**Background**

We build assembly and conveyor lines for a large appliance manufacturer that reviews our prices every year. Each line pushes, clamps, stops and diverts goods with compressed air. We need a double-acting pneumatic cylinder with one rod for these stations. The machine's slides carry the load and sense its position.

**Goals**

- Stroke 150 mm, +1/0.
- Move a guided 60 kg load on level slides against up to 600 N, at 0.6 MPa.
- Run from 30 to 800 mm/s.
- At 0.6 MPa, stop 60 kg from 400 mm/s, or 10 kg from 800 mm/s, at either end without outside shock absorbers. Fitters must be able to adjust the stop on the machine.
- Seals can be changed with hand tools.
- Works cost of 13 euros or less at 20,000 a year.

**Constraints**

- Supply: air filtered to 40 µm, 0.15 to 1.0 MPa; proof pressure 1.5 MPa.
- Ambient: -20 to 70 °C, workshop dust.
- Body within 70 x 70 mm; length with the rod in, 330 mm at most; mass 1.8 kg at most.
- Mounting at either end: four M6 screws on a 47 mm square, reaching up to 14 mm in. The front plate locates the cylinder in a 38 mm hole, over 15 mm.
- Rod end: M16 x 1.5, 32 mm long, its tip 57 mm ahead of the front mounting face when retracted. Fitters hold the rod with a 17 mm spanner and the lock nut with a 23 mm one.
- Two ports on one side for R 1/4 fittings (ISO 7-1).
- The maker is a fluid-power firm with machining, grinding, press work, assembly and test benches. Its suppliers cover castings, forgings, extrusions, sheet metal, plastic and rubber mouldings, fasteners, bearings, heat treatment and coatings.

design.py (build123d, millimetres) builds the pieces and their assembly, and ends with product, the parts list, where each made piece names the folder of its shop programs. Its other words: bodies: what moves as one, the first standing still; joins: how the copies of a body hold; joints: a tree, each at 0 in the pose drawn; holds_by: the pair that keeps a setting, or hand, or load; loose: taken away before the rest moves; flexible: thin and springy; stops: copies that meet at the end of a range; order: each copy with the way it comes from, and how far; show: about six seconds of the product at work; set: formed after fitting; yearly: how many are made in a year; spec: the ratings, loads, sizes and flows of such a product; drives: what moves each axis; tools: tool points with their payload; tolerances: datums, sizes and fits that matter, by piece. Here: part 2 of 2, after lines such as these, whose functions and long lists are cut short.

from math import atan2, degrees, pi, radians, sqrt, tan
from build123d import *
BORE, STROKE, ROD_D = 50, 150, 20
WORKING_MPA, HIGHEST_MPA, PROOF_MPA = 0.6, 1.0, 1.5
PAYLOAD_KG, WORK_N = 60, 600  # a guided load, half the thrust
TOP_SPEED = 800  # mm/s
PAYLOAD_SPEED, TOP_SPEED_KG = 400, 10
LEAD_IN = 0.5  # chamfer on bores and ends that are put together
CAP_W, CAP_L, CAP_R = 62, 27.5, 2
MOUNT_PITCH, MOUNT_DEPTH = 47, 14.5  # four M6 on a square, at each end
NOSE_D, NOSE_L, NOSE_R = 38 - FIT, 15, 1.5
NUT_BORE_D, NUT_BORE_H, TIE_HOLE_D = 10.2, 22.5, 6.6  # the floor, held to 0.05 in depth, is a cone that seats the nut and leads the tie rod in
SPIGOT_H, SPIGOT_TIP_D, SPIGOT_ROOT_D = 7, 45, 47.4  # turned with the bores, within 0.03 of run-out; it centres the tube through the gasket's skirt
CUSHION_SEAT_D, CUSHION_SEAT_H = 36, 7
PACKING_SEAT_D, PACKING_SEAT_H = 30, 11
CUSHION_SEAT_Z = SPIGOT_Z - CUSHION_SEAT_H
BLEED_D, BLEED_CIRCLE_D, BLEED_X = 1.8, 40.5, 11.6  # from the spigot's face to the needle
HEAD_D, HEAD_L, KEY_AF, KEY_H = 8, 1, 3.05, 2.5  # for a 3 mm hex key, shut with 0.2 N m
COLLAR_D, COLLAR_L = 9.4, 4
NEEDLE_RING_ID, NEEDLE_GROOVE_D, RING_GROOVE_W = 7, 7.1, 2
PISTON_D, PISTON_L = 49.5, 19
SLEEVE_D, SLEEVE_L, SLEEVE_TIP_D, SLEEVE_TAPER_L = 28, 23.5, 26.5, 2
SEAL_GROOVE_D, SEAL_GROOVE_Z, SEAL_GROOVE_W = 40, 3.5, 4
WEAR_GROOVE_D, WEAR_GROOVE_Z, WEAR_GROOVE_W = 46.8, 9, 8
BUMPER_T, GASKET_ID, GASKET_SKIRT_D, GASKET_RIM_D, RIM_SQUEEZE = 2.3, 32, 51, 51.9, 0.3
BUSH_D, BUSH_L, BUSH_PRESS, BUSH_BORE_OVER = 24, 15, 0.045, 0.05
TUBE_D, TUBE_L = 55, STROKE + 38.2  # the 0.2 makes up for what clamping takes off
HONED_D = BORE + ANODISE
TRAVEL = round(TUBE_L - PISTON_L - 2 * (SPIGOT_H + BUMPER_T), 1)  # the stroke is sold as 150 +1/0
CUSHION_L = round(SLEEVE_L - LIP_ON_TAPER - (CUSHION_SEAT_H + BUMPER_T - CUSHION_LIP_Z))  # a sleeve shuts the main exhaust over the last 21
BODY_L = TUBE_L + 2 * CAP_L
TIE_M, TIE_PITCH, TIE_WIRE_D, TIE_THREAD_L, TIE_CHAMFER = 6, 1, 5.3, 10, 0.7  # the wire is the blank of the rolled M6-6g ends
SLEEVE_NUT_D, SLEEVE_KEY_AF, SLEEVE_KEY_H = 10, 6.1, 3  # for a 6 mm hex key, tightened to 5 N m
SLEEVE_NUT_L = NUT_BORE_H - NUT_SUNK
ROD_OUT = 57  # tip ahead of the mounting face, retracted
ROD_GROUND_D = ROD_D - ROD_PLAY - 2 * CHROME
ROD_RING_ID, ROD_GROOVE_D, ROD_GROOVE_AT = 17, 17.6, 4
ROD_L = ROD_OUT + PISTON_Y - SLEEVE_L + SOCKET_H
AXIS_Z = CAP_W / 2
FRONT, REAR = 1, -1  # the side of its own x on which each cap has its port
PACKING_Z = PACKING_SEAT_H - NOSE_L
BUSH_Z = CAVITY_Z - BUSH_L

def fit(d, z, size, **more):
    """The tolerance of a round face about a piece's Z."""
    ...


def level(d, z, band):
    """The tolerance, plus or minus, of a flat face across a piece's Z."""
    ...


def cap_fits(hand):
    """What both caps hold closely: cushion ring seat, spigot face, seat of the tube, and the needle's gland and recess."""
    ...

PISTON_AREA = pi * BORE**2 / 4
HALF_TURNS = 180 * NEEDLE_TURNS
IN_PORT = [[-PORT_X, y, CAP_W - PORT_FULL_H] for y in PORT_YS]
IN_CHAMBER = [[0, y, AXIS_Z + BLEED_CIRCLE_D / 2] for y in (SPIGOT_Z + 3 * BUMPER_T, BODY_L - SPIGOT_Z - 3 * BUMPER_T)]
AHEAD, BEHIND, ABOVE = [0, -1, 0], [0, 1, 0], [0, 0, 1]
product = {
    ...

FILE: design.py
    "tolerances": {
        "Tube": {"datums": [[TUBE_D / 2 - 1, 0, 0], [HONED_D / 2, 0, TUBE_L / 2]],
                 "features": [fit(HONED_D, TUBE_L / 2, "H8", ra=0.25), level(TUBE_D - 2, TUBE_L, 0.08)]},
        "Piston rod": {"features": [fit(ROD_GROUND_D, ROD_L / 2, "js7", ra=0.2), fit(ROD_GROOVE_D, ROD_L - ROD_GROOVE_AT, "h9")]},
        "Front cap": {"general": "ISO 2768-mK", "datums": [[CAP_W / 2 - 1, 0, 0], [NOSE_D / 2, 0, -NOSE_L / 2]],
                      "features": [fit(NOSE_D, -NOSE_L / 2, "h9"), fit(BUSH_D, BUSH_Z + BUSH_L / 2, "H7", position=0.05),
                                   fit(PACKING_SEAT_D, PACKING_Z - 2, "H9", position=0.05, ra=1.6), *cap_fits(FRONT)]},
        "Rear cap": {"general": "ISO 2768-mK", "datums": [[CAP_W / 2 - 1, 0, 0], [CUSHION_SEAT_D / 2, 0, CUSHION_SEAT_Z + CUSHION_SEAT_H / 2]],
                     "features": cap_fits(REAR)},
        "Piston": {"general": "ISO 2768-mK", "datums": [[PISTON_D / 2 - 2, 0, 0], [ROD_D / 2, 0, -SLEEVE_L / 2]],
                   "features": [fit(ROD_D, -SLEEVE_L / 2, "H8", ra=1.6), fit(PISTON_D, SEAL_GROOVE_Z / 2, "h9"),
                                fit(SEAL_GROOVE_D, SEAL_GROOVE_Z + SEAL_GROOVE_W / 2, "h9", ra=1.6),
                                fit(WEAR_GROOVE_D, WEAR_GROOVE_Z + WEAR_GROOVE_W / 2, "h8", position=0.03),
                                *[fit(SLEEVE_D, z, "h9", position=0.05, ra=0.8) for z in (-SLEEVE_L / 2, PISTON_L + SLEEVE_L / 2)],
                                level(PISTON_D - 4, PISTON_L, 0.05)]},
        # A split ring takes its diameter from its groove, so its wall is gauged: 49.66 to 49.9 over the lands
        "Wear ring": {"wall": [-0.05, 0.05], "features": []},
        "Cushion gasket": {"datums": [[0, BLEED_CIRCLE_D / 2, SPIGOT_H]], "features": [{"at": [0, BLEED_CIRCLE_D / 2, SPIGOT_H + BUMPER_T], "place": 0.07}]},
        "Cushion needle": {"features": [fit(COLLAR_D, -HEAD_L - LEAD_IN, "h9"), fit(NEEDLE_GROOVE_D, -HEAD_L - COLLAR_L / 2, "h9", ra=0.8), fit(HEAD_D, -HEAD_L / 2, "h11")]},
        "Sleeve nut": {"datums": [[SLEEVE_NUT_D / 2 - 1, 0, 0]], "features": [level((TIE_M + TIE_HOLE_D) / 2, SLEEVE_NUT_L, 0.08)]},
    },
    "spec": {
        "grams": 1500,
        "size": [CAP_W, BODY_L + ROD_OUT, CAP_W],  # retracted, without plugs and protector
        "celsius": [-20, 70],
        "cushion": {"mm": CUSHION_L, "most_kg_at_mm_a_second": [[PAYLOAD_KG, PAYLOAD_SPEED], [TOP_SPEED_KG, TOP_SPEED]]},
        "mates": [["Front cap-1", "Rp1/4"], ["Rear cap-1", "Rp1/4"], ["Piston rod-1", "M16x1.5"], ["Sleeve nut-1", "M6"],
                  ["Front cap-1", f"holes {MOUNT_PITCH}"], ["Rear cap-1", f"holes {MOUNT_PITCH}"]],
        "work": [{"drive": "stroke", "by": "fluid", "out": "stroke", "travel": STROKE, "newtons": WORK_N, "rated": round(PISTON_AREA * WORKING_MPA)}],
        "loads": [{"in": "Tube-1", "bar": 10 * PROOF_MPA},
                  {"on": "Piston rod-1", "newtons": round(PISTON_AREA * HIGHEST_MPA), "way": BEHIND, "at": [0, -ROD_OUT, AXIS_Z]}],
        "flows": [
            {"of": "air", "bar": 10 * HIGHEST_MPA, "in": IN_PORT[0], "out": IN_CHAMBER[0], "open": {"stroke": STROKE / 2}, "bore": 6},
            {"of": "air", "bar": 10 * HIGHEST_MPA, "in": IN_PORT[1], "out": IN_CHAMBER[1], "open": {"stroke": STROKE / 2}, "bore": 6},
            {"of": "air", "bar": 10 * HIGHEST_MPA, "in": IN_CHAMBER[0], "out": IN_PORT[0],
             "open": {"stroke": TRAVEL - CUSHION_L / 2, "front cushion": HALF_TURNS}, "shut": {"stroke": TRAVEL - CUSHION_L / 2, "front cushion": -HALF_TURNS}},
            {"of": "air", "bar": 10 * HIGHEST_MPA, "in": IN_CHAMBER[1], "out": IN_PORT[1],
             "open": {"stroke": CUSHION_L / 2, "rear cushion": HALF_TURNS}, "shut": {"stroke": CUSHION_L / 2, "rear cushion": -HALF_TURNS}},
        ],
    },
}
